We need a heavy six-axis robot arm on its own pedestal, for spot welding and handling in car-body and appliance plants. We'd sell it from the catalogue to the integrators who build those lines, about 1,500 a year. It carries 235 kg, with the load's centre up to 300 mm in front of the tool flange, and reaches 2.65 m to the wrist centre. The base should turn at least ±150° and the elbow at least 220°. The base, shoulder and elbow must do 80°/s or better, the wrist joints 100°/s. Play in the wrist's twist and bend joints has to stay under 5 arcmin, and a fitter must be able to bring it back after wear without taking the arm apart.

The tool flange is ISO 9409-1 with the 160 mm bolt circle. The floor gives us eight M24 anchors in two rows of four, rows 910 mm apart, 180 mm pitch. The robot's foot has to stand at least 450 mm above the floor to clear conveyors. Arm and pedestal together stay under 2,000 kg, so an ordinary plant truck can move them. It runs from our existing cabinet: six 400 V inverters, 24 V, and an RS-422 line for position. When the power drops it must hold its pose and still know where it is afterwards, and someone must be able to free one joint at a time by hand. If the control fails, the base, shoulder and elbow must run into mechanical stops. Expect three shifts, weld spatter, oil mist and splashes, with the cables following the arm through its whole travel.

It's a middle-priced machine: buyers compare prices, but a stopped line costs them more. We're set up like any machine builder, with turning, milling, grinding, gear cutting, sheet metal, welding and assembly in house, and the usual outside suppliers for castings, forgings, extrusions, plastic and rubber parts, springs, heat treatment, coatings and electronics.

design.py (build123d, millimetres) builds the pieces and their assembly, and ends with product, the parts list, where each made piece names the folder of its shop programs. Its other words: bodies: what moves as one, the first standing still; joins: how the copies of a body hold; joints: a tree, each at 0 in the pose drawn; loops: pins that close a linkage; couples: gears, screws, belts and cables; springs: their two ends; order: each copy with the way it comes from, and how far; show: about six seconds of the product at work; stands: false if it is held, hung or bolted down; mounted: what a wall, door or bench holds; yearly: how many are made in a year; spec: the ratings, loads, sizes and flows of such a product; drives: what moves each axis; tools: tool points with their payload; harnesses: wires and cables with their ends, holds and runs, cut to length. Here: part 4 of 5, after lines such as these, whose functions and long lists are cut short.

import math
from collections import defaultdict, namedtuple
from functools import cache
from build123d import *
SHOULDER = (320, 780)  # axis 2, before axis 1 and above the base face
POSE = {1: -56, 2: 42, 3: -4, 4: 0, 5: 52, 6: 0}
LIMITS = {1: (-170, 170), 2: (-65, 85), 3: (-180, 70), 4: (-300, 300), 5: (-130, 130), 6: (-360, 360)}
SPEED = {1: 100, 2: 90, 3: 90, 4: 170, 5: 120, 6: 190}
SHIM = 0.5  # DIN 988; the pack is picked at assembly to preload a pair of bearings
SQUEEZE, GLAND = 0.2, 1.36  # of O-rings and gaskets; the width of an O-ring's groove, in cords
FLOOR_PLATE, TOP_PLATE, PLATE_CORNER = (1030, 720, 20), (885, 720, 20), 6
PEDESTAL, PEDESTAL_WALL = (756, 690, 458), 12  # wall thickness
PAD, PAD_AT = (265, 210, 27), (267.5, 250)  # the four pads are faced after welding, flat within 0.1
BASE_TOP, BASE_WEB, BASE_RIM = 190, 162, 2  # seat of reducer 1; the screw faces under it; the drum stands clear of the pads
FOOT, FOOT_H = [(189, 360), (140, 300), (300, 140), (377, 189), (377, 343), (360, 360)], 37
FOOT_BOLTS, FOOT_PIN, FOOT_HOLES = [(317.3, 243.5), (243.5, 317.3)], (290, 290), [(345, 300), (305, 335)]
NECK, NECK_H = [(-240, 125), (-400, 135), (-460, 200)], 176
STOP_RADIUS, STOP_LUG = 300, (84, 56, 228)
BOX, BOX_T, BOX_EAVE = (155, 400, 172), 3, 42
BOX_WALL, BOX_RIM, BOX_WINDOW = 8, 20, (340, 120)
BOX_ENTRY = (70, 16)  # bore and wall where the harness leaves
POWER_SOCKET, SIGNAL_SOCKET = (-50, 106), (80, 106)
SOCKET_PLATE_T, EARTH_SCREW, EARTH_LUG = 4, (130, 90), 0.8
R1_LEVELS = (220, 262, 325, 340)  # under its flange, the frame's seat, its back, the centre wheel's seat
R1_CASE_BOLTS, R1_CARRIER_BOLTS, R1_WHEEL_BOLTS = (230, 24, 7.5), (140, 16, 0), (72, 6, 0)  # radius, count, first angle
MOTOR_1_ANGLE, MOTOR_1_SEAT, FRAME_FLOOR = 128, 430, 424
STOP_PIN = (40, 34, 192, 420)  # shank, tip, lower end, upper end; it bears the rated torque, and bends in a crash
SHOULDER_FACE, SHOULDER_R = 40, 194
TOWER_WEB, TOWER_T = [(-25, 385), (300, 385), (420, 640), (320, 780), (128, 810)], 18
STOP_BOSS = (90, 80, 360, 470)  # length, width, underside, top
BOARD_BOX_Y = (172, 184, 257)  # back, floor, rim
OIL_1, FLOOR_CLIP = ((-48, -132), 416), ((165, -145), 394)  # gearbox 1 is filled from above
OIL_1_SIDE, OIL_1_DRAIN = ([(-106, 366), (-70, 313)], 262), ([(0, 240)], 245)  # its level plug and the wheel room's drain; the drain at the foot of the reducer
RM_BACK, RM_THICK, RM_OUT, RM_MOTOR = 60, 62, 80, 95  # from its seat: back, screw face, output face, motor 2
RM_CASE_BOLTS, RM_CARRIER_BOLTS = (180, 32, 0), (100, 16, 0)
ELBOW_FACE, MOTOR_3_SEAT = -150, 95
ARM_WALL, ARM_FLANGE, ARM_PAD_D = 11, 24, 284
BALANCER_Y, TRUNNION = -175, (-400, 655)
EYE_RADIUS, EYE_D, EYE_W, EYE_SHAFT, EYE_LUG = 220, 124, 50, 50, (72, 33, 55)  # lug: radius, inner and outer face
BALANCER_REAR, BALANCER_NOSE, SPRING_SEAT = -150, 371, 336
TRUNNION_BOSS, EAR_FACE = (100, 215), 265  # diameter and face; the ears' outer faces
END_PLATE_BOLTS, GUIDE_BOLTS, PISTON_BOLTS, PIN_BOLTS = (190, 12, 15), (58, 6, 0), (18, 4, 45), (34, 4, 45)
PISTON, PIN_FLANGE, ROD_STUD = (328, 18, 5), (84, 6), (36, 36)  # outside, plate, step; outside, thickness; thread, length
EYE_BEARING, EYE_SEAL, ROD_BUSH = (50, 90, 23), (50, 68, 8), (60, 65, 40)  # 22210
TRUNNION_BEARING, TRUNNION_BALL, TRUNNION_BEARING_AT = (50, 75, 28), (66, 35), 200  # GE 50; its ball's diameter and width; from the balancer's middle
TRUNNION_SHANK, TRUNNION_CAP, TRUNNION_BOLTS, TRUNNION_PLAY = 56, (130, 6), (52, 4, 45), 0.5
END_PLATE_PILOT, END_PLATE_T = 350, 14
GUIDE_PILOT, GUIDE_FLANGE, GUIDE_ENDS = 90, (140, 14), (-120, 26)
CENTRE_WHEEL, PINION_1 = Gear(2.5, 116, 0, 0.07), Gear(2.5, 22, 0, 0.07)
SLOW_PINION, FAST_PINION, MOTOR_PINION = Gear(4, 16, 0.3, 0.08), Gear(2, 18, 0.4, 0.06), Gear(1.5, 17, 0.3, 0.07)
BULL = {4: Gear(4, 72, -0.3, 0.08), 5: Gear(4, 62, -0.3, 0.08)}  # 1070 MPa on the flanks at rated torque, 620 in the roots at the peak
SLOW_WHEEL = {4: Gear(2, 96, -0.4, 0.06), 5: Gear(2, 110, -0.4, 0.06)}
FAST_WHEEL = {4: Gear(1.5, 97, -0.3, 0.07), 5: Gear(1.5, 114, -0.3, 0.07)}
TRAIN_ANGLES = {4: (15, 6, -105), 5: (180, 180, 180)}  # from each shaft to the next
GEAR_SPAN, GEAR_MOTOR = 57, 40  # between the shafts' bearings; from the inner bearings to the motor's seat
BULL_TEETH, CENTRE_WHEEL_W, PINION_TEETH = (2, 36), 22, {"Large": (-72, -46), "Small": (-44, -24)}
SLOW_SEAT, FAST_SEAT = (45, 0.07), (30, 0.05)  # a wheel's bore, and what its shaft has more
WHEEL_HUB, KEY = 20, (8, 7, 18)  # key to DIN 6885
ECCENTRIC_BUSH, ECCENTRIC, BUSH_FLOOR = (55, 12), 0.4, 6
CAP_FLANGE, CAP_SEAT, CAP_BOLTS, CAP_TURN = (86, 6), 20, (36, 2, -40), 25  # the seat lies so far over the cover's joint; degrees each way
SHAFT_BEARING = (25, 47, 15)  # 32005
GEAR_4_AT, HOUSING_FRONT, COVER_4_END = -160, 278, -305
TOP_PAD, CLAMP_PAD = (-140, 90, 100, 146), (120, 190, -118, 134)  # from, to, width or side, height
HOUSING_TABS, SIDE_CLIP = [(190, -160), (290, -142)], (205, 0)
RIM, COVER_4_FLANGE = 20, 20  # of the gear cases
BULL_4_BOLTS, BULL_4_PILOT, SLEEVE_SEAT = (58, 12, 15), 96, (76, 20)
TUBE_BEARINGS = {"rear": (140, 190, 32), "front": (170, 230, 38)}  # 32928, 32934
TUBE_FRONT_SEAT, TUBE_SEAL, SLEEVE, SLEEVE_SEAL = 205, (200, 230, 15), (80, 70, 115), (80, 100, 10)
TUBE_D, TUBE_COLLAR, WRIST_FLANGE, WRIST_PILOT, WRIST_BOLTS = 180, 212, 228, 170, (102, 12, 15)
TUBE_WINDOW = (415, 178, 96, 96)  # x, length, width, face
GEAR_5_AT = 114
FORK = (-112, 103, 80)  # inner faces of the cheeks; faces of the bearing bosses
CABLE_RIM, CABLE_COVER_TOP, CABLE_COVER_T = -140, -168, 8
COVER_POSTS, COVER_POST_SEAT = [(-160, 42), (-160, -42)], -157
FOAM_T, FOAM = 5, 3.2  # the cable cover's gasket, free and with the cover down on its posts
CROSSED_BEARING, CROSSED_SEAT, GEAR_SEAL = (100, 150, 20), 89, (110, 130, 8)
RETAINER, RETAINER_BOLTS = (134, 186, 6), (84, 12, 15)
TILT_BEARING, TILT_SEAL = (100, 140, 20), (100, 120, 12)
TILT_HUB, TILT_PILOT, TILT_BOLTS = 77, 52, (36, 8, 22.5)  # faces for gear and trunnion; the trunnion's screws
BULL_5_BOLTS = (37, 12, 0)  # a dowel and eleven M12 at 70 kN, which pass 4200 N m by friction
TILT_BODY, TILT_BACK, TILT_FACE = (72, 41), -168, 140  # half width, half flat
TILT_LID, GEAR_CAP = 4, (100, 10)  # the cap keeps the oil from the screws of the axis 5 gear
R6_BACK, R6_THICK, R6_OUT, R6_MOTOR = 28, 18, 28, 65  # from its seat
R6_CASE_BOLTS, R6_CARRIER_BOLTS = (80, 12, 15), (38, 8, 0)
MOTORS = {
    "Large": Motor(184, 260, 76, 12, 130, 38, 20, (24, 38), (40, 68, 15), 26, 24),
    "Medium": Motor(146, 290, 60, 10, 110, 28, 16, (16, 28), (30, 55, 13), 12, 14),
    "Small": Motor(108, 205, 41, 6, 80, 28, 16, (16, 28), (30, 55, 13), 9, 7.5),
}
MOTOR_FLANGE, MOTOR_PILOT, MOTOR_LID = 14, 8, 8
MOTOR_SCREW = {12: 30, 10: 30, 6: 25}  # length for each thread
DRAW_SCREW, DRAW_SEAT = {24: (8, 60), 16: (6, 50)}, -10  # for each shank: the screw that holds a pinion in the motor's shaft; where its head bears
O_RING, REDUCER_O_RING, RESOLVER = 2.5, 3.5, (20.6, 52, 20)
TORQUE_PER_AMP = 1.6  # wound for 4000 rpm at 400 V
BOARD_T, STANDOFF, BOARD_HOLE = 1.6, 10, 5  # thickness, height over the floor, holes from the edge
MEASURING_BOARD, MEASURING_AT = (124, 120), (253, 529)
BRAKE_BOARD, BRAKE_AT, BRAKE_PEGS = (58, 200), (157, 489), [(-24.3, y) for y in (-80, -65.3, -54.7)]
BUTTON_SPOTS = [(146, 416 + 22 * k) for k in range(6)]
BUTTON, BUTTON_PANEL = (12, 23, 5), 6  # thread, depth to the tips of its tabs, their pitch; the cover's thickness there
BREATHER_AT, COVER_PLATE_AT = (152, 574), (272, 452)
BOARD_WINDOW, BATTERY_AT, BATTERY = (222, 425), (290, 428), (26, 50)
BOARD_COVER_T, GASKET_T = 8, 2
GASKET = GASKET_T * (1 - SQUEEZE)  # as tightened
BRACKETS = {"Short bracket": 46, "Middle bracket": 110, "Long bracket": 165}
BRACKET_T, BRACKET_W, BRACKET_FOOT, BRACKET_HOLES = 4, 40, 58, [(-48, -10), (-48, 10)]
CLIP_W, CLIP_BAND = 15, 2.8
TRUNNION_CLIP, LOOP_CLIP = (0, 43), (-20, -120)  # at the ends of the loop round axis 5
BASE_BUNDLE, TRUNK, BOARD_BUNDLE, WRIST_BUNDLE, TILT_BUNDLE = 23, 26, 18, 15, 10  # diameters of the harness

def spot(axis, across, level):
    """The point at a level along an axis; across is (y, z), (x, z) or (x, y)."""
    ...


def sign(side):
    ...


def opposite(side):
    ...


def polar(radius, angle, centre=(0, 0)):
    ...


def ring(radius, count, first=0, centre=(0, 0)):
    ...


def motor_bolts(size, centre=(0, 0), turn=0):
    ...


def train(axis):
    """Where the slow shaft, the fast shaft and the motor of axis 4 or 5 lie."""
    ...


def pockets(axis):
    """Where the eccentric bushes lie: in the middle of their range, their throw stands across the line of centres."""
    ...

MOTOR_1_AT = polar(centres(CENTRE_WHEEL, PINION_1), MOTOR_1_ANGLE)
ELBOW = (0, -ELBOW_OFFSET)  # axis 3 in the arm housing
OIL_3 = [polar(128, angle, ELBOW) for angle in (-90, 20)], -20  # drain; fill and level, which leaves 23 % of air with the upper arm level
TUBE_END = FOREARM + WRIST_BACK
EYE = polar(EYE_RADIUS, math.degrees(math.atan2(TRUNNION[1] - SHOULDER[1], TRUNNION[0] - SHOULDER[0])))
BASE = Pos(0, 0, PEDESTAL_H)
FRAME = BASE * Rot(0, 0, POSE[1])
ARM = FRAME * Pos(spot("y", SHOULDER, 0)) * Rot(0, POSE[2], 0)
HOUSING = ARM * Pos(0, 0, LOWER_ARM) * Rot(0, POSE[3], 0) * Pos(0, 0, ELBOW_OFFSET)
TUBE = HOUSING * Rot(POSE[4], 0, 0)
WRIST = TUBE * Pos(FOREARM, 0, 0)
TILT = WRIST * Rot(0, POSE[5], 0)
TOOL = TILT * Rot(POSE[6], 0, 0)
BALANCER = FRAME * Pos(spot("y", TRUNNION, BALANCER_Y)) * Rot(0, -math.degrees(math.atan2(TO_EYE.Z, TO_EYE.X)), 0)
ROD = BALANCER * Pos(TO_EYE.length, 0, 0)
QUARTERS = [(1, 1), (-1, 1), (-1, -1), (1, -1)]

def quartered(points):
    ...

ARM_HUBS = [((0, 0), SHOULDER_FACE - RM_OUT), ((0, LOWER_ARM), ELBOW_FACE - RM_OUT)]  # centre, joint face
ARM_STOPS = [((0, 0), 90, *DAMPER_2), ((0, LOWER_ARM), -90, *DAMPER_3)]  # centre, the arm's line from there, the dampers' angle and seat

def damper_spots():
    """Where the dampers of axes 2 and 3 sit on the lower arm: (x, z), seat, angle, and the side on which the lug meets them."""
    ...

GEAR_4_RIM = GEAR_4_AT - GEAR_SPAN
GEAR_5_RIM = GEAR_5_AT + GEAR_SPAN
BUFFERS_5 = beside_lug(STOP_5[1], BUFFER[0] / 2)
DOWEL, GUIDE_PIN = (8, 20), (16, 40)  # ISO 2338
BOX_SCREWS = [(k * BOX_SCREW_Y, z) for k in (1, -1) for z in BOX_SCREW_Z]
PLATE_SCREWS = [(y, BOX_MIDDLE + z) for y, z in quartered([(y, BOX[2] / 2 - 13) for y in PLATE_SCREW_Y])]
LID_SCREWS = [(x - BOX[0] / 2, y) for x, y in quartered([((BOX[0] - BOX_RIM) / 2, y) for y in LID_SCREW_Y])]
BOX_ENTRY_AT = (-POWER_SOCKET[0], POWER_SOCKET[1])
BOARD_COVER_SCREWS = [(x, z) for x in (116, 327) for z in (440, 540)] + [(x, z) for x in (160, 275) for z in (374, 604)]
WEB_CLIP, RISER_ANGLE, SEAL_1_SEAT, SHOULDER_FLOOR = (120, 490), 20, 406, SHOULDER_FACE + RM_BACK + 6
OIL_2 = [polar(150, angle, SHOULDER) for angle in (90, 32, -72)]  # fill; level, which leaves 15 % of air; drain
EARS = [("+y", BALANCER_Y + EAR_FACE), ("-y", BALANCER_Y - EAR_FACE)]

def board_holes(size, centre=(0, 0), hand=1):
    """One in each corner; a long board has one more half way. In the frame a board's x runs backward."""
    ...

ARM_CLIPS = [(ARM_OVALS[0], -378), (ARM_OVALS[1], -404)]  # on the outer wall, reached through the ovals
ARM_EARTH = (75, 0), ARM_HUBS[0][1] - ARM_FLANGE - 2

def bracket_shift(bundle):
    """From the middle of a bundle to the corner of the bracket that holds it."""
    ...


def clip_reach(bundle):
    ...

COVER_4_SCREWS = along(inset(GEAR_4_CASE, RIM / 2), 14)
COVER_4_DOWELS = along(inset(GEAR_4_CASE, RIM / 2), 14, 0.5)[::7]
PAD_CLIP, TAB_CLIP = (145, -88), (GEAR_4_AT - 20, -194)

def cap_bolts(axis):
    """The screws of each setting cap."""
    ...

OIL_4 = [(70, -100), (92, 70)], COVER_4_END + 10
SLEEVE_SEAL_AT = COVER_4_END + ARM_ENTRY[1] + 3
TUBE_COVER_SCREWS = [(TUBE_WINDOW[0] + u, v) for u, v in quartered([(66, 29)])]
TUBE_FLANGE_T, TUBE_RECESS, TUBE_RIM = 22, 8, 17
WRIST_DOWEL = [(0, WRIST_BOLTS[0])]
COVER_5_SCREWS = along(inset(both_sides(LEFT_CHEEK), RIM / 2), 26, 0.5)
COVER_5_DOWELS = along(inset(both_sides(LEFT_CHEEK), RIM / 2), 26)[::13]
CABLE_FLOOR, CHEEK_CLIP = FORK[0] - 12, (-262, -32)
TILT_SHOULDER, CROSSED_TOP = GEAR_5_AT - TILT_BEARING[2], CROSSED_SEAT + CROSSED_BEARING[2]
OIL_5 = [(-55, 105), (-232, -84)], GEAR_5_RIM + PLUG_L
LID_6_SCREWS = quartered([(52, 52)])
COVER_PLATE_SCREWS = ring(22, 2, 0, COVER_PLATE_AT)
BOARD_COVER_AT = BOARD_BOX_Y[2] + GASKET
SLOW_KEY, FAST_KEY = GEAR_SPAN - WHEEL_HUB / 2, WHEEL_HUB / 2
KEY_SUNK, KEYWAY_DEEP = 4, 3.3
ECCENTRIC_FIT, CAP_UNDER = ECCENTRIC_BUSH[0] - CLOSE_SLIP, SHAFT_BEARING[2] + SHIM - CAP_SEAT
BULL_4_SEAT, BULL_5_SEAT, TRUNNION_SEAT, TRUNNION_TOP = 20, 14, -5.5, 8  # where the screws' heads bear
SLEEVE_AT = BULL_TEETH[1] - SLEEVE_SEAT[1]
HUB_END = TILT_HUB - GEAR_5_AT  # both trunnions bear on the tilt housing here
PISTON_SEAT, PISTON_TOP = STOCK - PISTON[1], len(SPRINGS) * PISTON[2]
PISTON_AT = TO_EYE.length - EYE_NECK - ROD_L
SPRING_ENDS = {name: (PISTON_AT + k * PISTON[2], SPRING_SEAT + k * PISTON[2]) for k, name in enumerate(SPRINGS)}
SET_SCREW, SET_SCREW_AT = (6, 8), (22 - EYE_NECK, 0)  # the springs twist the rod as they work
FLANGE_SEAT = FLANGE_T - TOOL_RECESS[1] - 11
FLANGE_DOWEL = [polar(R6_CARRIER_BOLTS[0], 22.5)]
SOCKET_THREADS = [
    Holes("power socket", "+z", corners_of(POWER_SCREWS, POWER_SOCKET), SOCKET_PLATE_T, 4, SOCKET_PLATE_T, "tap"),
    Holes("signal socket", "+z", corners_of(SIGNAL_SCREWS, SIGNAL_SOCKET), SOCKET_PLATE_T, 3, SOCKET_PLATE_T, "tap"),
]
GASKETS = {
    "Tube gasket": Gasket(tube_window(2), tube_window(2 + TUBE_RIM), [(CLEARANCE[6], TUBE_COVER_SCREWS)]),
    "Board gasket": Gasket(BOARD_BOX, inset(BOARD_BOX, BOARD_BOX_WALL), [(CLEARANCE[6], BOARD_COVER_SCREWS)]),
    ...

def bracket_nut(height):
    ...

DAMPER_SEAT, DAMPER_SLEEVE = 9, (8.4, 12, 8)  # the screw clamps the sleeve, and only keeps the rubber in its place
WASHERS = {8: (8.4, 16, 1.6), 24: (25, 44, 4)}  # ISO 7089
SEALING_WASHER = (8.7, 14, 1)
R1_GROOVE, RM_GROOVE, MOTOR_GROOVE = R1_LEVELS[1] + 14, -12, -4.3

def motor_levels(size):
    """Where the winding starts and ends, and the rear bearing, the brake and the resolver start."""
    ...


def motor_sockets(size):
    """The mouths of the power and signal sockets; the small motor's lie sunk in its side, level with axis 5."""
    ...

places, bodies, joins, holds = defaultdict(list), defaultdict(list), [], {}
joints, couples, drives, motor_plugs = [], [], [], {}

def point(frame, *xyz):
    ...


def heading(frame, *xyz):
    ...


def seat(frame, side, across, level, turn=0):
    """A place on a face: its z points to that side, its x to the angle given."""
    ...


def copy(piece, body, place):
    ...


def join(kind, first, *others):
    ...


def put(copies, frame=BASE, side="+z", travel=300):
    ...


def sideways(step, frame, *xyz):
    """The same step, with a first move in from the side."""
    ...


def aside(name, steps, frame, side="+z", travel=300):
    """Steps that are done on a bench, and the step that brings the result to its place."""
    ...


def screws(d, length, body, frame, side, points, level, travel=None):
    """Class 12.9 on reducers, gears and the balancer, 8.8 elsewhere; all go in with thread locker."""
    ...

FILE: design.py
def dowels(host, body, frame, side, points, level):
    pins = [copy("Dowel", body, seat(frame, side, at, level) * Pos(0, 0, -DOWEL[1] / 2)) for at in points]
    join("press", host, *pins)  # m6 in H7, drawn size on size
    return put(pins, frame, side, 25)


def plugs(body, frame, side, points, level):
    return put([copy("Oil plug", body, seat(frame, side, at, level)) for at in points], frame, side, 40)


def pressed(piece, body, place, host):
    name = copy(piece, body, place)
    join("press", host, name)
    return name


def bearing(piece, place, housing, shaft):
    """Both rings of a bearing; housing and shaft are (body, copy)."""
    return [pressed(f"{piece} {which} ring", body, place, host) for which, (body, host) in (("outer", housing), ("inner", shaft))]


def hinge(name, on, moves, place, **more):
    joints.append({"name": name, "type": "hinge", "on": on, "moves": moves, "at": point(place), "axis": heading(place, 0, 0, 1), **more})


def main_axis(n, on, moves, place):
    hinge(f"axis {n}", on, moves, place, range=[limit - POSE[n] for limit in LIMITS[n]])


def clip(hold, bundle, body, place, travel=60):
    """A P-clip, which is closed round the laid harness, and its screw."""
    name = copy(f"Clip {bundle}", body, place)
    holds[hold] = {"by": name, "after": name, "at": point(place, -clip_reach(bundle), 0, bundle / 2 + CLIP_BAND), "along": heading(place, 0, 1, 0)}
    return [put(name, place, "+z", travel), screws(6, 12, body, place, "+z", [(0, 0)], CLIP_BAND, travel)]


def holder(hold, piece, bundle, body, place, travel=60, before_clip=()):
    """A bracket whose clip holds the harness along the z of a place. The clip is closed first, unless other steps must come before it."""
    foot = place * Pos(*bracket_shift(bundle))
    bracket, nut = copy(piece, body, foot), bracket_nut(BRACKETS[piece]).points[0]
    bench = [put(bracket, foot), put(pressed("Clinch nut", body, seat(foot, "-x", nut, -BRACKET_T), bracket), foot, "-x", 80)]
    closing, fixing = clip(hold, bundle, body, seat(foot, "+x", nut, 0)), screws(6, 12, body, foot, "+z", BRACKET_HOLES, BRACKET_T, travel)
    if before_clip:
        return [*aside(f"{hold} holder", bench, foot, "+z", travel), fixing, *before_clip, *(step | {"travel": travel} for step in closing)]
    holds[hold]["after"] = f"@{hold} holder"
    return [*aside(f"{hold} holder", bench + closing, foot, "+z", travel), fixing]


def gasket(piece, body, face, squeezed=GASKET):
    """It is drawn in its free thickness, as far into the face as into the cover."""
    return put(copy(piece, body, face * Pos(0, 0, (squeezed - GASKETS[piece].thickness) / 2)), face)


def gearing(axis):
    return math.prod(wheel[axis].teeth / pinion.teeth for wheel, pinion in ((BULL, SLOW_PINION), (SLOW_WHEEL, FAST_PINION), (FAST_WHEEL, MOTOR_PINION)))


R1_RATIO, RM_RATIO, R6_RATIO = 37, 265, 121
RATIO = {1: R1_RATIO * CENTRE_WHEEL.teeth / PINION_1.teeth, 2: RM_RATIO, 3: RM_RATIO, 4: gearing(4), 5: gearing(5), 6: R6_RATIO}
EFFICIENCY = {1: 0.8, 2: 0.85, 3: 0.85, 4: 0.94, 5: 0.94, 6: 0.8}
REDUCER_TORQUE = {1: 4200, 2: 6000, 3: 6000, 6: 780}  # rated, N m


def motor(n, size, body, frame, side, centre, level, turn, pinion, phase=0, travel=300):
    """Motor n with its pinion, its rotor's hinge and its drive: gives the pinion's copy and the steps."""
    m, place, spun = MOTORS[size], seat(frame, side, centre, level, turn), seat(frame, side, centre, level, phase)
    _, _, rear, _, resolver = motor_levels(size)
    parts = [copy(f"{size} motor {part}", body, place * Pos(0, 0, z)) for part, z in (("case", 0), ("winding", 0), ("bearing", 2), ("bearing", rear), ("brake", 0), ("resolver", resolver), ("lid", m.length - MOTOR_LID), ("seal", MOTOR_GROOVE))]
    rotor = copy(f"{size} motor rotor", f"rotor {n}", spun)
    pinion = pressed(pinion, f"rotor {n}", spun * Pos(0, 0, -m.nose), rotor)
    hinge(f"motor {n}", body, f"rotor {n}", seat(frame, "+" + side[1], centre, level))
    rated = min(10 * math.floor(m.torque * RATIO[n] * EFFICIENCY[n] / 10), REDUCER_TORQUE.get(n, math.inf))
    drives.append({"joint": f"axis {n}", "by": [parts[0], rotor], "rated": rated, "peak": 2.5 * rated, "speed": SPEED[n], "brake": True})
    for use, mouth, kind in zip(("power", "signal"), motor_sockets(size), ("Mini-Fit 2x3", "Micro-Fit 2x5") if size == "Small" else ("M23 6", "M12 12")):
        motor_plugs[f"{use} {n}"] = {"on": parts[0], "by": kind, "at": point(place, mouth), "out": heading(place, 1, 0, 0), "row": heading(place, 0, 0, 1)}
    draw = screws(*DRAW_SCREW[m.socket[0]], f"rotor {n}", spun, "-z", [(0, 0)], DRAW_SEAT - m.nose, travel)
    steps = aside(f"motor {n}", [put([*parts, rotor], place), put(pinion, place, "-z", 60), draw], place, "+z", travel)
    return pinion, [*steps, screws(m.screw, MOTOR_SCREW[m.screw], body, place, "+z", motor_bolts(size), MOTOR_FLANGE, m.length + 30)]


def meshed(wheel, phase, pinion, toward):
    """The angle of a tooth gap of a pinion that lies in that direction from a wheel with a gap at phase."""
    return toward + 180 + (180 + (toward - phase) * wheel.teeth) / pinion.teeth


def geared(follows, drive, ratio, *between, **more):
    couples.append({"follows": follows, "drive": drive, "ratio": ratio, "between": list(between), **more})


def gear_train(n, size, body, frame, side, level, bull, housing):
    """The two intermediate shafts and the motor of axis 4 or 5: gives the steps for the bearings in the housing, the shafts, the setting caps and the motor."""
    slow, fast, at_motor = train(n)
    back, inner, outer = opposite(side), [], []
    driver, wheel_copy, wheel, phase, shafts = f"axis {n}", bull, BULL[n], {4: 1, 5: -1}[n] * POSE[n], []
    stages = (("Slow", slow, SLOW_PINION, SLOW_WHEEL[n], SLOW_KEY, SLOW_SEAT), ("Fast", fast, FAST_PINION, FAST_WHEEL[n], FAST_KEY, FAST_SEAT))
    for (name, at, pinion, own, key, (d, _)), toward, pocket, bolts in zip(stages, TRAIN_ANGLES[n], pockets(n), cap_bolts(n)):
        phase, turning = meshed(wheel, phase, pinion, toward), f"{name.lower()} shaft {n}"
        place = seat(frame, side, at, level, phase)
        shaft = copy(f"{name} shaft", turning, place)
        hinge(turning, body, turning, seat(frame, "+" + side[1], at, level))
        geared(turning, driver, -wheel.teeth / pinion.teeth, shaft, wheel_copy)
        wheel_copy = pressed(f"Axis {n} {name.lower()} wheel", turning, place * Pos(0, 0, key - WHEEL_HUB / 2), shaft)
        key_copy = pressed("Key", turning, seat(place, "+x", (0, key), d / 2 - KEY_SUNK, 90), shaft)  # tight in a P9 seat, drawn size on size
        width = SHAFT_BEARING[2]
        bush_place, cap_place = (seat(frame, facing, pocket, level + sign(side) * z, toward + 90) for facing, z in ((side, -width), (back, GEAR_SPAN + width + SHIM)))
        bush, cap = copy("Eccentric bush", body, bush_place), copy("Setting cap", body, cap_place)
        inner += aside(f"bush of {turning}", [put(bush, place), put(bearing("Shaft bearing", place * Pos(0, 0, -width), (body, bush), (turning, shaft)), place, "+z", 30)], place, "+z", 90)
        filled = [
            put(cap, place),
            put(copy("Cap O-ring", body, cap_place * Pos(0, 0, CAP_UNDER + (1 - SQUEEZE) * O_RING / 2)), place, "-z", 30),
            put(copy("Shaft shim", body, place * Pos(0, 0, GEAR_SPAN + width)), place, "-z", 30),
            put(bearing("Shaft bearing", seat(place, "-z", (0, 0), GEAR_SPAN + width), (body, cap), (turning, shaft)), place, "-z", 30),
        ]
        outer += [
            put(copy("Tie bar", body, bush_place * Pos(0, 0, -BUSH_FLOOR)), place, "+z", 180),
            *aside(f"cap of {turning}", filled, place, "+z", 120),
            put([copy("Button screw", body, seat(frame, side, p, level + sign(side) * (GEAR_SPAN + CAP_SEAT + CAP_FLANGE[1]))) for p in bolts], place, "+z", 100),
        ]
        shafts = aside(turning, [put(shaft, place), put(key_copy, place, "+x", 30), put(wheel_copy, place, "+z" if name == "Slow" else "-z", 50)], place, "+z", 90) + shafts
        driver, wheel = turning, own
    pinion, motor_steps = motor(n, size, body, frame, back, at_motor, level - sign(side) * GEAR_MOTOR, {4: -90, 5: 180}[n], "Motor pinion", meshed(wheel, phase, MOTOR_PINION, TRAIN_ANGLES[n][2]))
    geared(f"motor {n}", driver, -wheel.teeth / MOTOR_PINION.teeth, pinion, wheel_copy)
    return inner, shafts, outer, motor_steps


def pedestal_steps():
    floor, (length, depth, height) = Pos(), PEDESTAL
    middle, top = FLOOR_PLATE[2] + height / 2, FLOOR_PLATE[2] + height
    plates = [copy("Floor plate", "base", floor), copy("Top plate", "base", Pos(0, 0, top))]
    long = [copy("Long wall", "base", seat(floor, side, (0, middle), sign(side) * (depth / 2 - PEDESTAL_WALL))) for side in ("+y", "-y")]
    short = [copy("Short wall", "base", seat(floor, side, (0, middle), sign(side) * (length / 2 - PEDESTAL_WALL))) for side in ("+x", "-x")]
    pads = [copy("Seat pad" if a == b else "Mirrored seat pad", "base", seat(BASE, "+z", (a * PAD_AT[0], b * PAD_AT[1]), -PAD[2], 90 - 90 * a)) for a, b in QUARTERS]
    for plate in plates:  # MAG fillet welds; the beads are not drawn
        join("weld", plate, *long, *short)
    for wall in long:
        join("weld", wall, *short)
    join("weld", plates[1], *pads)
    pins = [pressed(pin, "base", seat(BASE, "+z", at, -GUIDE_PIN[1] / 2, 45), pad) for pin, at, pad in zip(("Guide pin", "Diamond pin"), quartered([FOOT_PIN])[::2], pads[::2])]
    return [put(plates[0]), put(long), put(short, travel=500), put(plates[1]), put(pads), put(pins)]


def foot_steps():
    under, _, _, wheel_seat = R1_LEVELS
    frame, base = copy("Frame", "frame", FRAME), copy("Base", "base", BASE)
    unit = [copy("Reducer 1 case", "frame", FRAME), copy("Reducer 1 carrier", "base", BASE), copy("Reducer 1 input", "centre wheel", FRAME), copy("Reducer 1 seal", "frame", FRAME * Pos(0, 0, R1_GROOVE))]
    wheel = copy("Centre wheel", "centre wheel", FRAME * Pos(0, 0, wheel_seat))
    main_axis(1, "base", "frame", BASE * Pos(0, 0, under + 50))
    hinge("centre wheel", "frame", "centre wheel", BASE * Pos(0, 0, under + 50))
    geared("centre wheel", "axis 1", -R1_RATIO, unit[2], unit[1], unit=True)
    reducer = [put(unit), put(wheel), screws(8, 35, "centre wheel", FRAME, "+z", ring(*R1_WHEEL_BOLTS), wheel_seat + CENTRE_WHEEL_W)]
    foot = [
        put(frame),
        put(pressed("Seal 100", "frame", seat(FRAME, "-z", (0, 0), SEAL_1_SEAT), frame), BASE, "-z"),
        *aside("reducer 1", reducer, BASE, "-z"),
        screws(12, 50, "frame", FRAME, "-z", ring(*R1_CASE_BOLTS), under + 13),
        put(copy("Stop pin", "frame", FRAME * Pos(STOP_RADIUS, 0, STOP_PIN[2])), BASE, "-z"),
        screws(10, 55, "frame", FRAME, "+z", [(STOP_RADIUS, 0)], STOP_BOSS[3] - 12),
        put(base, BASE, "-z"),
        screws(16, 55, "base", BASE, "-z", ring(*R1_CARRIER_BOLTS), BASE_WEB, 250),
        put(pressed("Cable tube", "base", BASE * Pos(0, 0, BASE_TOP - 6), unit[1]), BASE, "-z", 450),
    ]
    pinion, motor_1 = motor(1, "Large", "frame", FRAME, "+z", MOTOR_1_AT, MOTOR_1_SEAT, MOTOR_1_ANGLE - 90, "Axis 1 pinion", meshed(CENTRE_WHEEL, 0, PINION_1, MOTOR_1_ANGLE))
    geared("motor 1", "centre wheel", -CENTRE_WHEEL.teeth / PINION_1.teeth, pinion, wheel)
    return [
        *aside("foot", foot, BASE),
        *[sideways(put(copy("Washer M24", "base", BASE * Pos(*at, FOOT_H)), travel=100), BASE, *at, 0) for at in quartered(FOOT_BOLTS)],
        *[sideways(screws(24, 100, "base", BASE, "+z", [at], FOOT_H + WASHERS[24][2]), BASE, *at, 0) for at in quartered(FOOT_BOLTS)],
        *motor_1,
        plugs("frame", FRAME, "+z", [OIL_1[0]], OIL_1[1]),
        *[plugs("frame", FRAME, "+y", *ports) for ports in (OIL_1_SIDE, OIL_1_DRAIN)],
    ]


CONNECTOR_BOX = BASE * Pos(NECK[2][0], 0, 0)
CONNECTOR_PLATE = seat(CONNECTOR_BOX, "-x", (0, 0), -BOX[0] - GASKET, 180)


def connector_steps():
    # The box lies on flange sealant, which is not drawn
    return [put(copy("Connector box", "base", CONNECTOR_BOX), BASE, "-x"), screws(6, 20, "base", CONNECTOR_BOX, "-x", BOX_SCREWS, -BOX_WALL, 200)]


BATTERY_PLACE = FRAME * Pos(spot("y", BATTERY_AT, BOARD_BOX_Y[1] + BATTERY[0] / 2 + CLIP_BAND))
BUTTON_PLACES = [seat(FRAME, "+y", at, BOARD_COVER_AT + BUTTON_PANEL) for at in BUTTON_SPOTS]


def board_steps():
    floor, steps = BOARD_BOX_Y[1], []
    for piece, size, at in (("Measuring board", MEASURING_BOARD, MEASURING_AT), ("Brake board", BRAKE_BOARD, BRAKE_AT)):
        place = seat(FRAME, "+y", at, floor + STANDOFF, 180)
        steps.append(put([copy("Standoff", "frame", place * Pos(*hole, -STANDOFF)) for hole in board_holes(size)], place, "+z", 100))
        steps.append(put(copy(piece, "frame", place), place))
        steps.append(screws(3, 6, "frame", place, "+z", board_holes(size), BOARD_T, 100))
    held = seat(FRAME, "+y", (BATTERY_AT[0] - clip_reach(BATTERY[0]), BATTERY_AT[1]), floor, 180)
    battery, strap = copy("Battery", "frame", BATTERY_PLACE), copy(f"Clip {BATTERY[0]}", "frame", held)
    join("clamp", strap, battery)
    return [*steps, *aside("battery", [put(strap, held), put(battery, BATTERY_PLACE)], held), screws(6, 12, "frame", held, "+z", [(0, 0)], CLIP_BAND, 100)]


def main_reducer(n, body, frame, centre, face, motor_level, turn, input_gear):
    """Reducer and motor of axis 2 or 3; the carrier belongs to the lower arm."""
    hub, joint_face = ARM_HUBS[n - 2]
    case = seat(frame, "-y", centre, face)
    unit = [copy("Main reducer case", body, case), copy("Main reducer carrier", "lower arm", seat(ARM, "-y", hub, joint_face + RM_OUT)), copy("Main reducer seal", body, case * Pos(0, 0, RM_GROOVE))]
    pinion, motor_steps = motor(n, "Large", body, frame, "+y", centre, motor_level, turn, input_gear, travel=400)
    geared(f"motor {n}", f"axis {n}", RM_RATIO if n == 2 else -RM_RATIO, pinion, unit[1], unit=True)
    return [put(unit, frame, "-y", 200), screws(12, 80, body, frame, "-y", ring(*RM_CASE_BOLTS, centre), face - RM_THICK), *motor_steps]


def hub_screws(n):
    hub, face = ARM_HUBS[n - 2]
    return screws(16, 50, "lower arm", ARM, "-y", ring(*RM_CARRIER_BOLTS, hub), face - ARM_FLANGE, 350)


def shoulder_steps():
    main_axis(2, "frame", "lower arm", seat(FRAME, "+y", SHOULDER, SHOULDER_FACE))
    arm = [put(copy("Lower arm", "lower arm", ARM), ARM)]
    for at, level, turn, _ in damper_spots():
        place = seat(ARM, "+y", at, level, turn)
        arm += [put(copy(piece, "lower arm", place * Pos(0, 0, z)), place) for piece, z in (("Damper", 0), ("Damper sleeve", 0), ("Washer M8", DAMPER_SLEEVE[2]))]
        arm.append(screws(8, 25, "lower arm", place, "+z", [(0, 0)], DAMPER_SLEEVE[2] + WASHERS[8][2]))
    return [
        *main_reducer(2, "frame", FRAME, SHOULDER, SHOULDER_FACE, SHOULDER_FACE + RM_MOTOR, 180, "Short input gear"),
        plugs("frame", FRAME, "+y", OIL_2, 122),
        *aside("lower arm", arm, ARM, "-y"),
        hub_screws(2),
    ]


def upper_arm_steps():
    body = "arm housing"
    main_axis(3, "lower arm", body, seat(HOUSING, "+y", ELBOW, ELBOW_FACE))
    main_axis(4, body, "tube", seat(HOUSING, "+x", (0, 0), TUBE_FRONT_SEAT))
    housing, cover, tube = copy("Arm housing", body, HOUSING), copy("Axis 4 cover", body, HOUSING), copy("Arm tube", "tube", TUBE)
    rear = seat(TUBE, "-x", (0, 0), GEAR_4_AT)
    bull = copy("Axis 4 gear", "tube", rear)
    bearings, gears, caps, motor_4 = gear_train(4, "Medium", body, HOUSING, "-x", GEAR_4_AT, bull, housing)
    shaft = [
        put(tube, TUBE),
        put(pressed("Seal 200", body, seat(HOUSING, "-x", (0, 0), HOUSING_FRONT - 1), housing), TUBE, "-x", 500),
        put(bearing("Front tube bearing", seat(HOUSING, "+x", (0, 0), TUBE_FRONT_SEAT), (body, housing), ("tube", tube)), TUBE, "-x", 500),
    ]
    lid = [put(cover, HOUSING), put(pressed("Seal 80", body, seat(HOUSING, "+x", (0, 0), SLEEVE_SEAL_AT), cover), HOUSING, "-x", 40)]
    window = seat(TUBE, "+y", (0, 0), TUBE_WINDOW[3])
    steps = [
        put(housing, HOUSING),
        *aside("tube", shaft, TUBE, "+x", 500),
        put(bearing("Rear tube bearing", rear * Pos(0, 0, -SHIM - TUBE_BEARINGS["rear"][2]), (body, housing), ("tube", tube)), rear),
        put([copy("Tube shim", "tube", rear * Pos(0, 0, -SHIM)), copy("Gear O-ring", "tube", rear * Pos(0, 0, 1 - TUBE_RECESS))], rear),
        *bearings,
        dowels(tube, "tube", rear, "+z", [(BULL_4_BOLTS[0], 0)], 0),
        *aside("axis 4 gear", [put(bull, rear), put(pressed("Cable sleeve", "tube", rear * Pos(0, 0, SLEEVE_AT), bull), rear)], rear),
        screws(10, 40, "tube", rear, "+z", ring(*BULL_4_BOLTS), BULL_4_SEAT, 150),
        *gears,
        *aside("axis 4 cover", lid, rear),  # on flange sealant, which is not drawn
        screws(8, 35, body, HOUSING, "-x", COVER_4_SCREWS, GEAR_4_RIM - COVER_4_FLANGE, 120),
        *caps,
        plugs(body, HOUSING, "-x", *OIL_4),
        *main_reducer(3, body, HOUSING, ELBOW, ELBOW_FACE, MOTOR_3_SEAT, 0, "Long input gear"),
        plugs(body, HOUSING, "+y", *OIL_3),
        *motor_4,
        gasket("Tube gasket", "tube", window),
        put(copy("Tube cover", "tube", window * Pos(0, 0, GASKET)), window),
        screws(6, 12, "tube", window, "+z", TUBE_COVER_SCREWS, GASKET + BOX_T),
    ]
    steps.insert(1, dowels(housing, body, HOUSING, "-x", COVER_4_DOWELS, GEAR_4_RIM))
    return [*aside("upper arm", steps, HOUSING, "+y"), hub_screws(3)]


EARTH_LUGS = {"earth": ("base", seat(CONNECTOR_BOX, "-x", EARTH_SCREW, -BOX_WALL, -90)), "arm earth": ("lower arm", seat(ARM, "-y", *ARM_EARTH, 180))}  # the faces under them are left bare

def harness_steps():
    """The harness is threaded through the open arms before the wrist goes on, and is then clamped from the base upward."""
    plate, t, entry = CONNECTOR_PLATE, SOCKET_PLATE_T, seat(CONNECTOR_BOX, "-x", BOX_ENTRY_AT, -BOX_ENTRY[1], 90)
    web, rear = seat(FRAME, "-y", BOARD_WINDOW, SHOULDER_FACE + 1), seat(HOUSING, "-x", (0, 0), COVER_4_END, -90)
    shoulder, elbow = (seat(ARM, "-y", hub, face - ARM_FLANGE - 2, line) for (hub, face), (_, line, *_) in zip(ARM_HUBS, ARM_STOPS))
    grommet = pressed("Grommet", "frame", web, "Frame-1")  # its lip also catches behind the wall
    holds["grommet"] = {"by": grommet, "after": grommet, "at": point(web, 0, 0, -TOWER_T / 2), "along": heading(web, 0, 0, 1)}
    sockets = [  # the harness still slides in its seal while the inserts are clipped in
        gasket("Plate gasket", "base", plate * Pos(0, 0, -GASKET)),
        put(copy("Connector plate", "base", plate), plate),
        screws(6, 16, "base", plate, "+z", PLATE_SCREWS, t),
        put([copy("Power socket", "base", plate * Pos(*POWER_SOCKET, t)), copy("Signal socket", "base", plate * Pos(*SIGNAL_SOCKET, t))], plate),
        screws(4, 8, "base", plate, "+z", SOCKET_THREADS[0].points, t + 4),
        screws(3, 6, "base", plate, "+z", SOCKET_THREADS[1].points, t + 3),
    ]
    return [
        *[put(copy("Earth screw", body, lug * Pos(0, 0, EARTH_LUG)), lug) for body, lug in EARTH_LUGS.values()],
        put(pressed("Box cable seal", "base", entry, "Connector box-1"), entry),
        *holder("base", "Short bracket", BASE_BUNDLE, "base", entry, 200, sockets),
        *holder("riser", "Long bracket", BASE_BUNDLE, "frame", seat(FRAME, "+z", (0, 0), FRAME_FLOOR, RISER_ANGLE), 600),
        *clip("web", BOARD_BUNDLE, "frame", seat(FRAME, "-y", WEB_CLIP, SHOULDER_FACE + 1, 45)),
        put(grommet, web, "+z", 30),
        *clip("floor", TRUNK, "frame", seat(FRAME, "+z", *FLOOR_CLIP, 10)),
        *holder("shoulder", "Long bracket", TRUNK, "lower arm", shoulder, 350),
        *[step for hold, ((x, z), level) in zip(("arm low", "arm high"), ARM_CLIPS) for step in clip(hold, TRUNK, "lower arm", seat(ARM, "+y", (x + 14, z), level), 300)],
        *holder("elbow", "Middle bracket", TRUNK, "lower arm", elbow, 350),
        *clip("pad", TRUNK, "arm housing", seat(HOUSING, "+z", PAD_CLIP, CLAMP_PAD[3], 200)),
        *clip("side", TRUNK, "arm housing", seat(HOUSING, "+y", SIDE_CLIP, 146, 180)),
        *clip("tab", WRIST_BUNDLE, "arm housing", seat(HOUSING, "+y", TAB_CLIP, 120, 90)),
        put(pressed("Arm cable seal", "arm housing", rear, "Axis 4 cover-1"), rear),
        *holder("rear", "Short bracket", WRIST_BUNDLE, "arm housing", rear),
        *holder("tube", "Short bracket", WRIST_BUNDLE, "tube", seat(TUBE, "+x", (0, 0), TUBE_END - TUBE_RECESS, 90)),
    ]


def wrist_steps():
    main_axis(5, "tube", "tilt housing", seat(WRIST, "+y", (0, 0), 0))
    nose, output = seat(TILT, "+x", (0, 0), TILT_FACE), seat(TOOL, "+x", (0, 0), TILT_FACE)
    main_axis(6, "tilt housing", "tool flange", nose)
    wrist, cover, tilt = copy("Wrist housing", "tube", WRIST), copy("Axis 5 cover", "tube", WRIST), copy("Tilt housing", "tilt housing", TILT)
    unit = [copy("Reducer 6 case", "tilt housing", nose), copy("Reducer 6 carrier", "tool flange", output)]
    pinion, motor_6 = motor(6, "Small", "tilt housing", TILT, "-x", (0, 0), TILT_FACE - R6_MOTOR, 180, "Reducer 6 input")
    geared("motor 6", "axis 6", R6_RATIO, pinion, unit[1], unit=True)
    back, left, right = seat(TILT, "-x", (0, 0), TILT_BACK, 180), seat(TILT, "+y", (0, 0), GEAR_5_AT), seat(TILT, "-y", (0, 0), -GEAR_5_AT)
    tilting = [
        put(tilt, TILT),
        *aside("drive 6", [put(unit, nose), *motor_6], nose),  # on flange sealant, which is not drawn
        screws(8, 30, "tilt housing", nose, "+z", ring(*R6_CASE_BOLTS), R6_THICK),
        dowels(unit[1], "tool flange", output, "+z", FLANGE_DOWEL, R6_OUT),
        put(copy("Tool flange", "tool flange", output * Pos(0, 0, R6_OUT)), output),
        screws(10, 30, "tool flange", output, "+z", ring(*R6_CARRIER_BOLTS), R6_OUT + FLANGE_SEAT),
        gasket("Tilt gasket", "tilt housing", back),
        put(copy("Tilt lid", "tilt housing", back * Pos(0, 0, GASKET)), back),
        screws(5, 16, "tilt housing", back, "+z", LID_6_SCREWS, GASKET + TILT_LID),
    ]
    bull, trunnion = copy("Axis 5 gear", "tilt housing", left), copy("Hollow trunnion", "tilt housing", right)
    bearings, gears, caps, motor_5 = gear_train(5, "Small", "tube", WRIST, "+y", GEAR_5_AT, bull, wrist)
    steps = [put(wrist, WRIST), put([copy("Buffer", "tube", seat(WRIST, "+y", at, FORK[0])) for at in BUFFERS_5], WRIST, "+y", 20), *aside("tilt housing", tilting, WRIST, "+x", 400)]
    shoulder, crossed, retainer = right * Pos(0, 0, -TILT_BEARING[2]), *(seat(WRIST, "+y", (0, 0), level) for level in (CROSSED_SEAT, CROSSED_TOP))
    steps += [
        put(pressed("Seal 110", "tube", crossed * Pos(0, 0, -GEAR_SEAL[2] - 0.5), wrist), left),
        put(pressed("Bearing spacer", "tilt housing", left * Pos(0, 0, HUB_END), bull), left),
        put(bearing("Crossed bearing", crossed, ("tube", wrist), ("tilt housing", bull)), left),
        put(copy("Bearing retainer", "tube", retainer), left),
        put([copy("Countersunk screw", "tube", retainer * Pos(*at, RETAINER[2])) for at in ring(*RETAINER_BOLTS)], left, "+z", 90),
        put(pressed("Seal 100", "tube", shoulder * Pos(0, 0, -TILT_SEAL[2] - 1), wrist), right),
        put(bearing("Tilt bearing", shoulder, ("tube", wrist), ("tilt housing", trunnion)), right),
        *bearings,
        dowels(tilt, "tilt housing", left, "+z", ring(*BULL_5_BOLTS)[:1], HUB_END) | {"travel": 120},
        put(bull, left),
        screws(12, 70, "tilt housing", left, "+z", ring(*BULL_5_BOLTS)[1:], BULL_5_SEAT, 130),
        put(pressed("Gear cap", "tilt housing", left * Pos(0, 0, BULL_TEETH[1] - GEAR_CAP[1]), bull), left),
        put(trunnion, right),
        screws(10, 50, "tilt housing", right, "+z", ring(*TILT_BOLTS), TRUNNION_SEAT, 100),
        *gears,
        dowels(wrist, "tube", WRIST, "+y", COVER_5_DOWELS, GEAR_5_RIM),
        put(cover, left),  # on flange sealant, which is not drawn
        screws(8, 25, "tube", WRIST, "+y", COVER_5_SCREWS, GEAR_5_RIM + 8.5),
        *caps,
        plugs("tube", WRIST, "+y", *OIL_5),
        *motor_5,
        *clip("cheek", TILT_BUNDLE, "tube", seat(WRIST, "-y", CHEEK_CLIP, CABLE_FLOOR, -90)),
        *clip("trunnion", TILT_BUNDLE, "tilt housing", seat(right, "+z", TRUNNION_CLIP, TRUNNION_TOP, -75)),
        *clip("loop", TILT_BUNDLE, "tube", seat(WRIST, "-y", LOOP_CLIP, CABLE_FLOOR, -90)),
    ]
    flange = [sideways(screws(12, 40, "tube", TUBE, "-x", [at], TUBE_END - TUBE_FLANGE_T, 42), TUBE, 0, 0, at[1]) for at in sorted(ring(*WRIST_BOLTS), key=lambda at: abs(at[1]))]
    recess = seat(TUBE, "+x", (0, 0), TUBE_END - TUBE_RECESS)
    o_ring = put(copy("Wrist O-ring", "tube", recess * Pos(0, 0, (1 - SQUEEZE) * O_RING / 2)), recess)
    return [dowels("Arm tube-1", "tube", TUBE, "+x", WRIST_DOWEL, TUBE_END), o_ring, *aside("wrist", steps, WRIST, "+x"), *flange]


def balancer_steps():
    housing, axis = copy("Balancer housing", "balancer", BALANCER), seat(BALANCER, "+x", (0, 0), 0)
    nose, end, eye_place = axis * Pos(0, 0, BALANCER_NOSE), seat(BALANCER, "-x", (0, 0), BALANCER_REAR), seat(ROD, "-y", (0, 0), 0)
    guide, piston, eye = copy("Rod guide", "balancer", nose), axis * Pos(0, 0, PISTON_AT), copy("Rod eye", "rod", eye_place)
    lug = seat(ARM, "-y", EYE, BALANCER_Y - EYE_LUG[2])
    shaft, cover = pressed("Eye shaft", "lower arm", lug, "Lower arm-1"), pressed("Eye cover", "rod", eye_place, eye)
    ears = [seat(FRAME, side, TRUNNION, face) for side, face in EARS]
    pins = [copy("Trunnion pin", "frame", ear) for ear in ears]
    hinge("balancer swing", "frame", "balancer", seat(BALANCER, "+y", (0, 0), 0))
    joints.append({"name": "balancer stroke", "type": "slide", "on": "balancer", "moves": "rod", "at": point(nose), "axis": heading(axis, 0, 0, 1)})
    bushes = [put(pressed("Rod bush", "balancer", nose * Pos(0, 0, z), guide), nose, side) for z, side in ((GUIDE_ENDS[0] + 2, "-z"), (GUIDE_ENDS[1] - ROD_BUSH[2] - 2, "+z"))]
    head = [
        put(eye, eye_place),
        put(bearing("Eye bearing", eye_place * Pos(0, 0, -EYE_BEARING[2] / 2), ("rod", eye), ("lower arm", shaft)), eye_place),
        put(cover, eye_place),
        put(pressed("Seal 50", "rod", seat(eye_place, "-z", (0, 0), EYE_W / 2 - 1), cover), eye_place),
        put(pressed("Seal 50", "rod", eye_place * Pos(0, 0, 1 - EYE_W / 2), eye), eye_place, "-z"),
    ]
    pull = [put(copy("Pull rod", "rod", piston), axis), put(copy("Piston", "rod", piston), axis, "-z"), screws(10, 30, "rod", piston, "-z", ring(*PISTON_BOLTS), PISTON_SEAT)]
    unit = [
        put(housing, axis),
        *[put(bearing("Trunnion bearing", ear * Pos(0, 0, TRUNNION_BEARING_AT - EAR_FACE), ("balancer", housing), ("frame", pin)), ear) for ear, pin in zip(ears, pins)],
        *aside("rod guide", [put(guide, nose), *bushes], nose),
        screws(8, 30, "balancer", nose, "+z", ring(*GUIDE_BOLTS), GUIDE_FLANGE[1]),
        put([copy(name, "balancer", axis * Pos(0, 0, foot)) for name, (foot, _) in SPRING_ENDS.items()], end, "+z", 550),
        *aside("piston", pull, end, "+z", 750),  # a press holds the springs while the eye is screwed on
        *aside("rod eye", head, nose),  # a spacer tool between eye and guide holds them until the eye shaft is in
        put(copy("Set screw", "rod", eye_place * Pos(*SET_SCREW_AT, ROD_STUD[0] / 2 + SET_SCREW[1])), eye_place),
        put(copy("End plate", "balancer", end), end),
        screws(10, 40, "balancer", end, "+z", ring(*END_PLATE_BOLTS), END_PLATE_T),
    ]
    steps = aside("balancer", unit, end, "+z", 800)
    for ear, pin in zip(ears, pins):
        steps += [put(pin, ear, "+z", 150), put([copy("Countersunk screw", "frame", ear * Pos(*at, TRUNNION_CAP[1])) for at in ring(*TRUNNION_BOLTS)], ear, "+z", 50)]
    nipple = copy("Grease nipple", "lower arm", lug * Pos(0, 0, PIN_FLANGE[1]))
    return [*steps, put(shaft, lug, "+z", 150), screws(6, 16, "lower arm", lug, "+z", ring(*PIN_BOLTS), PIN_FLANGE[1]), put(nipple, lug, "+z", 40)]


def cover_steps():
    """The covers that close over the harness."""
    lid, outside = CONNECTOR_BOX * Pos(0, 0, BASE_RIM + BOX[2]), BOARD_COVER_AT + BOARD_COVER_T
    board_cover = [
        put(copy("Board cover", "frame", FRAME), FRAME, "+y"),
        put([copy("Brake button", "frame", place) for place in BUTTON_PLACES], FRAME, "+y", 40),
        put([copy("Button nut", "frame", place * Pos(0, 0, -BUTTON_PANEL)) for place in BUTTON_PLACES], FRAME, "-y", 40),
        put(copy("Breather", "frame", seat(FRAME, "+y", BREATHER_AT, outside)), FRAME, "+y", 40),
        screws(4, 8, "frame", FRAME, "+y", COVER_PLATE_SCREWS, outside + 5),
    ]
    return [
        gasket("Board gasket", "frame", seat(FRAME, "-y", (0, 0), BOARD_COVER_AT)) | {"from": heading(FRAME, 0, 1, 0)},
        *aside("board cover", board_cover, FRAME, "+y"),
        screws(6, 20, "frame", FRAME, "+y", BOARD_COVER_SCREWS, outside),
        gasket("Lid gasket", "base", lid) | {"travel": 40},
        put(copy("Box lid", "base", lid * Pos(0, 0, GASKET)), lid, "+z", 40),
        screws(6, 16, "base", lid, "+z", LID_SCREWS, GASKET + BOX_T),
        gasket("Wrist gasket", "tube", seat(WRIST, "-y", (0, 0), CABLE_RIM + FOAM), FOAM),
        put(copy("Cable cover", "tube", WRIST), WRIST, "-y"),
        put([copy("Sealing washer", "tube", seat(WRIST, "-y", at, COVER_POST_SEAT)) for at in COVER_POSTS], WRIST, "-y", 40),
        screws(8, 30, "tube", WRIST, "-y", COVER_POSTS, COVER_POST_SEAT - SEALING_WASHER[2]),
    ]


order = [step for steps in (pedestal_steps, foot_steps, connector_steps, board_steps, shoulder_steps, upper_arm_steps, harness_steps, wrist_steps, balancer_steps, cover_steps) for step in steps()]


# ================================================================ wiring
# Supplies, all from the controller's cabinet, whose stop button and contactors cut the drives and drop the brakes:
#   motors   six inverters, 400 V; at rated torque 16.3 A on axes 1 to 3, 7.5 A on axis 4, 5.7 A on axes 5 and 6, and 2.5 times that for a moment;
#            power socket (40 A contacts for axes 1 to 3, 16 A for the rest), screened cables of 4, 1 and 0.75 mm2
#   axis 1   the motor cables' jackets and screens begin at the fork above it; inside the iron base and the steel tube their cores run singly in a loose braid;
#            they bear 820 degrees a metre, the serial line's cable 450, and the axis gives them 400
#   brakes   24 V, 3.6 A, fused with 5 A in the cabinet; power socket to the brake board (RELEASE from the controller's relay, +24V for the buttons);
#            a pair to each brake, in the motor cable's jacket on axes 1 to 4, in the sleeve and the arm on axes 5 and 6
#   logic    24 V, 0.1 A; signal socket to the measuring board, which makes 5 V and 3 V; without it a 3.6 V cell runs the board, which goes on counting turns
#   sensors  each resolver and PTC by a screened 8 x 0.14 to the measuring board; RS-422, in a screened 4 x 0.14, and the PTC chain go on to the signal socket;
#            each screen's drain wire has a ninth contact, and is earthed at a screw of the board
#   earth    the socket's leading PE contact, its shell and its earth bar are one; the bar clamps the motor cables' earth cores, which earth their screens at the fork
#            and the links that carry motors, and a wire each to the box and base and to the lower arm
MOTOR_AMPS = {n: math.ceil(10 * MOTORS[size].torque / TORQUE_PER_AMP) / 10 for n, size in zip(POSE, ("Large", "Large", "Large", "Medium", "Small", "Small"))}
MOTOR_CABLES = dict.fromkeys((1, 2, 3), (4, 12.5)) | {4: (1, 8.5)} | dict.fromkeys((5, 6), (0.75, 6.9))  # mm2, diameter
# The pins of U, V, W, PE and the brake's plus and minus. In the standard M23 insert 5 + PE, the third place is the leading earth contact.
POWER_PINS = {"M23 6": (1, 2, 6, 3, 4, 5), "Mini-Fit 2x3": (1, 2, 3, 4, 5, 6)}
BRAKE_AMPS = {1: 0.75, 2: 0.75, 3: 0.75, 4: 0.5, 5: 0.4, 6: 0.4}
BRAKE_SUPPLY = ("GND", "GND", "+24V", "RELEASE")
SERIAL_LINE = ("+24V_LOGIC", "GND", "TX+", "TX-", "RX+", "RX-", "PTC0", "PTC6", "SCREEN")
SCREENED = {"kind": "8x0.14 screened torsion robot cable, twisted pairs", "d": 5.4}
CORES = ("white", "brown", "green", "yellow", "grey", "pink", "blue", "red", "black")  # DIN 47100; the drain wire in a black sleeve


def resolver_nets(n):
    return "EXCITE", "GND", f"SIN{n}+", f"SIN{n}-", f"COS{n}+", f"COS{n}-", f"PTC{n - 1}", f"PTC{n}", "SCREEN"


def led(frame, *points):
    return [point(frame, *at) for at in points]


def sleeved(*via):
    return {"via": list(via), "cover": "grey sleeve"}


def braided(*via):
    return {"via": list(via), "cover": "grey braid"}


def to_motor(n, hold, lengths, points):
    return [[hold, length, *points, f"{use} {n}"] for use, length in zip(("power", "signal"), lengths)]


def wrist_coupling(name, toward):
    """One half of the two plug pairs under the cable cover, where the tilt housing's lead parts from the harness."""
    # The pairs lie tied together on the lid of motor 5; the tie is not drawn
    return {name.format(use): {"on": "Small motor lid-2", "by": motor_plugs[f"{use} 6"]["by"], "at": point(WRIST, -405, -135, z), "out": heading(WRIST, toward, 0, 0), "row": heading(WRIST, 0, 0, 1)}
            | ({"mates": f"Manipulator.{use} 6"} if toward > 0 else {}) for use, z in (("power", -32), ("signal", -6))}


def motor_cores(n):
    """Net, pin at the motor, colour, amps and mm2 of the phases, the earth core and the brake's pair."""
    amps, section = MOTOR_AMPS[n], MOTOR_CABLES[n][0]
    cores = [(f"U{n}", "brown", amps, section), (f"V{n}", "black", amps, section), (f"W{n}", "grey", amps, section), ("PE", "green-yellow", 0, section),
             (f"BRAKE{n}", "white", BRAKE_AMPS[n], 0.34), ("GND", "blue", BRAKE_AMPS[n], 0.34)]
    return [(net, pin, *rest) for (net, *rest), pin in zip(cores, POWER_PINS[motor_plugs[f"power {n}"]["by"]])]


def motor_cable(n):
    """The cable from the fork to a motor, and its single cores, which come from the power socket and the brake board."""
    sources = [*(f"power.{pin}" for pin in (3 * n - 2, 3 * n - 1, 3 * n, f"PE{n}")), f"brakes.{n + 6}", f"brakes.{n}"]
    (section, d), hybrid, cores, wires = MOTOR_CABLES[n], n <= 4, [], []
    for k, (source, (net, pin, colour, amps, mm2)) in enumerate(zip(sources, motor_cores(n)), 6 * n - 5):
        jacketed = hybrid or mm2 == section
        wires.append([net, source, f"fork.{k}" if jacketed else f"power {n}.{pin}", f"{mm2} mm2 flex {'600 V ' * (mm2 == section)}{colour}", amps])
        cores += [[net, str(k), str(pin), f"{colour} {mm2} mm2", amps]] * jacketed
    return {"kind": f"4x{section}{'+2x0.34' * hybrid} screened torsion robot cable 600 V", "d": d, "from": "fork", "to": f"power {n}", "cores": cores}, wires


def resolver_cable(n, end, before=0):
    """before: the pins at that end that come before its own."""
    return SCREENED | {"from": end, "to": f"signal {n}", "cores": [[net, str(before + k), str(k), colour, 0.02] for k, (net, colour) in enumerate(zip(resolver_nets(n), CORES), 1)]}


TILT_HOLDS = ("cheek", "loop", "trunnion")


def tilt_harness():
    """A turn and a half round axis 5 wind and unwind like a clock spring; from the clip on the trunnion to the plugs nothing moves."""
    wires = [[net, f"power.{pin}", f"power 6.{pin}", f"{'AWG18 flex 600 V' if pin <= 4 else 'AWG22 flex'} {colour}", amps] for net, pin, colour, amps, _ in motor_cores(6)]
    ends = wrist_coupling("{}", 1) | {name: motor_plugs[name] | {"after": "Tilt lid-1"} for name in ("power 6", "signal 6")}
    loop = [spot("y", polar(radius, 50 * k - 50), CABLE_FLOOR - 10 - 2.5 * k) for k, radius in enumerate((95, 95, 105, 125, 140, 130, 105, 82))]  # it rises to pass over its own clip
    runs = [
        {"via": ["power", 140, "cheek"], "cover": "twisted"},
        ["signal", 145, "cheek"],
        braided("cheek", 264, *led(WRIST, (-160, -132, -72)), "loop"),
        braided("loop", 910, *led(WRIST, *loop), "trunnion"),
        *to_motor(6, "trunnion", (170, 204), led(TILT, (-32, -140, 36), (-34, -143, 10), (-14, -124, -6))),
    ]
    return {"name": "Tilt housing lead", "after": holds["cheek"]["by"], "ends": ends, "holds": {name: holds[name] for name in TILT_HOLDS}, "runs": runs, "wires": wires, "cables": [resolver_cable(6, "signal")]}


def button_lead():
    ends, wires = {"board": {"board": "Brake board-1", "ref": "J3"}}, []
    for n, place in zip(POSE, BUTTON_PLACES):
        ends[f"button {n}"] = {"on": f"Brake button-{n}", "by": "spade 2.8", "at": point(place, 0, 0, -BUTTON[1]), "out": heading(place, 0, 0, -1), "row": heading(place, 1, 0, 0), "pitch": BUTTON[2]}
        wires += [["+24V", f"board.{2 * n - 1}", f"button {n}.1", "AWG22 flex red", BRAKE_AMPS[n]], [f"BRAKE{n}", f"board.{2 * n}", f"button {n}.2", "AWG22 flex white", BRAKE_AMPS[n]]]
    runs = [["board", length, f"button {n}"] for n, length in zip(POSE, (105, 90, 85, 85, 90, 100))]
    return {"name": "Button lead", "after": "Board gasket-1", "ends": ends, "runs": runs, "wires": wires}


def main_harness():
    inward = heading(BASE, 1, 0, 0)
    ends = {name: plug | {"keyed": "label with the axis number"} for name, plug in motor_plugs.items()} | wrist_coupling("{} 6", -1) | {
        "power": {"on": "Connector plate-1", "drawn": "Power socket-1", "after": "Power socket-1", "by": "heavy-duty 33", "amps": 40, "at": point(CONNECTOR_PLATE, *POWER_SOCKET, SOCKET_PLATE_T - 16), "out": inward},
        "signal": {"on": "Connector plate-1", "drawn": "Signal socket-1", "after": "Signal socket-1", "by": "M23 9", "at": point(CONNECTOR_PLATE, *SIGNAL_SOCKET, SOCKET_PLATE_T - 16), "out": inward},
        **{name: {"on": f"Earth screw-{k}", "after": f"Earth screw-{k}", "by": "ring M6", "at": point(lug), "out": heading(lug, 1, 0, 0), "row": heading(lug, 0, 0, 1)} for k, (name, (_, lug)) in enumerate(EARTH_LUGS.items(), 1)},
        "brake supply": {"board": "Brake board-1", "ref": "J1"},
        "brakes": {"board": "Brake board-1", "ref": "J2"},
        "resolvers 1-3": {"board": "Measuring board-1", "ref": "J1", "keyed": "white housing"},
        "resolvers 4-6": {"board": "Measuring board-1", "ref": "J2", "keyed": "black housing"},
        "serial": {"board": "Measuring board-1", "ref": "J3"},
        "fork": {"by": "strip", "body": "frame", "at": point(FRAME, 0, 0, 604), "along": [0, 0, 1]},
    }
    for name in ("power 5", "signal 5", "power 6", "signal 6"):
        ends[name] |= {"after": "@wrist"}
    serial = [[net, str(k), str(k), colour, 0.1] for k, (net, colour) in enumerate(zip(SERIAL_LINE, CORES), 1)]
    data = [core for core in serial if core[0].startswith(("TX", "RX", "SCREEN"))]
    cables = [{"kind": "4x0.14 screened torsion robot cable, twisted pairs", "d": 4.4, "from": "signal", "to": "serial", "cores": data}]
    wires = [[net, f"power.{3 * len(POSE) + k}", f"brake supply.{k}", f"AWG20 flex {colour}", sum(BRAKE_AMPS.values()) / BRAKE_SUPPLY.count(net)] for k, (net, colour) in enumerate(zip(BRAKE_SUPPLY, ("blue", "blue", "red", "orange")), 1)]
    wires += [["PE", f"power.PE{k}", f"{name}.1", "4 mm2 flex green-yellow"] for k, name in enumerate(EARTH_LUGS, len(POSE) + 1)]
    wires += [[net, f"signal.{a}", f"serial.{b}", f"AWG24 flex {colour}", amps] for net, a, b, colour, amps in (core for core in serial if core not in data)]
    for n in POSE:
        cable, singles = motor_cable(n)
        cables += [cable, resolver_cable(n, "resolvers 1-3" if n <= 3 else "resolvers 4-6", len(CORES) * ((n - 1) % 3))]
        wires += singles
    runs = [
        ["power", 94, "base"],
        ["signal", 185, *led(CONNECTOR_BOX, (-102, -20, 106)), "base"],
        ["power", 220, *led(CONNECTOR_BOX, (-95, 80, 60), (-40, 125, 35)), "earth"],
        braided("base", 990, *led(BASE, (-330, 30, 85), (-170, 0, 60), (-60, 0, 75), (0, 0, 150), (0, 0, 450)), "riser"),  # twists along axis 1
        ["riser", 26, "fork"],
        *to_motor(1, "fork", (625, 655), led(FRAME, (0, 20, 690), (40, 140, 770), (115, 270, 765), (125, 290, 690))),
        *to_motor(2, "fork", (665, 690), led(FRAME, (-15, 10, 720), (-10, 130, 840), (10, 290, 820), (70, 355, 785))),
        sleeved("fork", 265, *led(FRAME, (18, 5, 645), (62, 20, 645), (88, 27, 570)), "web"),
        sleeved("web", 195, *led(FRAME, (165, 0, 450), (205, -10, 430)), "grommet"),
        sleeved("grommet", 70, "window"),
        ["window", 100, "brake supply"],
        ["window", 100, "brakes"],
        ["window", 115, "resolvers 1-3"],
        ["window", 105, "resolvers 4-6"],
        ["window", 105, "serial"],
        sleeved("fork", 520, *led(FRAME, (12, -12, 660), (55, -48, 688), (105, -78, 640), (126, -84, 480)), "floor"),
        sleeved("floor", 680, *led(FRAME, (165, -260, 425), (220, -380, 530), (290, -400, 690), (320, -320, 775)), "shoulder"),  # loops into axis 2
        sleeved("shoulder", 690, *led(ARM, (10, -135, 70), (35, -200, 260), (35, -335, 450)), "arm low"),
        ["shoulder", 190, *led(ARM, (12, -110, 0)), "arm earth"],
        sleeved("arm low", 240, "arm high"),
        sleeved("arm high", 420, *led(ARM, (5, -345, 920), (0, -290, 1040), (0, -300, 1115)), "elbow"),
        sleeved("elbow", 910, *led(HOUSING, (15, -450, -190), (110, -510, -120), (220, -440, 0), (230, -260, 125)), "pad"),  # loops out of axis 3
        sleeved("pad", 360, *led(HOUSING, (150, 20, 158), (190, 125, 105)), "side"),
        *to_motor(3, "side", (350, 375), led(HOUSING, (240, 215, -130), (240, 305, -195))),
        *to_motor(4, "side", (355, 395), led(HOUSING, (222, 185, -160), (178, 220, -235))),
        sleeved("side", 545, *led(HOUSING, (185, 155, -75), (0, 155, -80), (-105, 142, -110), (-125, 133, -185)), "tab"),
        sleeved("tab", 405, *led(HOUSING, (-280, 115, -190), (-375, 65, -115), (-395, 15, -25)), "rear"),
        sleeved("rear", 1030, "tube"),  # twists along axis 4
        *to_motor(5, "tube", (105, 110), []),
        *to_motor(6, "tube", (240, 245), led(WRIST, (-495, -35, -10), (-490, -105, -25))),
    ]
    breakouts = {"window": {"at": point(FRAME, spot("y", BOARD_WINDOW, 120)), "along": heading(FRAME, 0, 1, 0)}}
    clips = {name: hold for name, hold in holds.items() if name not in TILT_HOLDS}
    return {"name": "Manipulator", "after": f"Screw M16x50-{2 * RM_CARRIER_BOLTS[1]}", "ends": ends, "holds": clips | breakouts, "runs": runs, "wires": wires, "cables": cables}
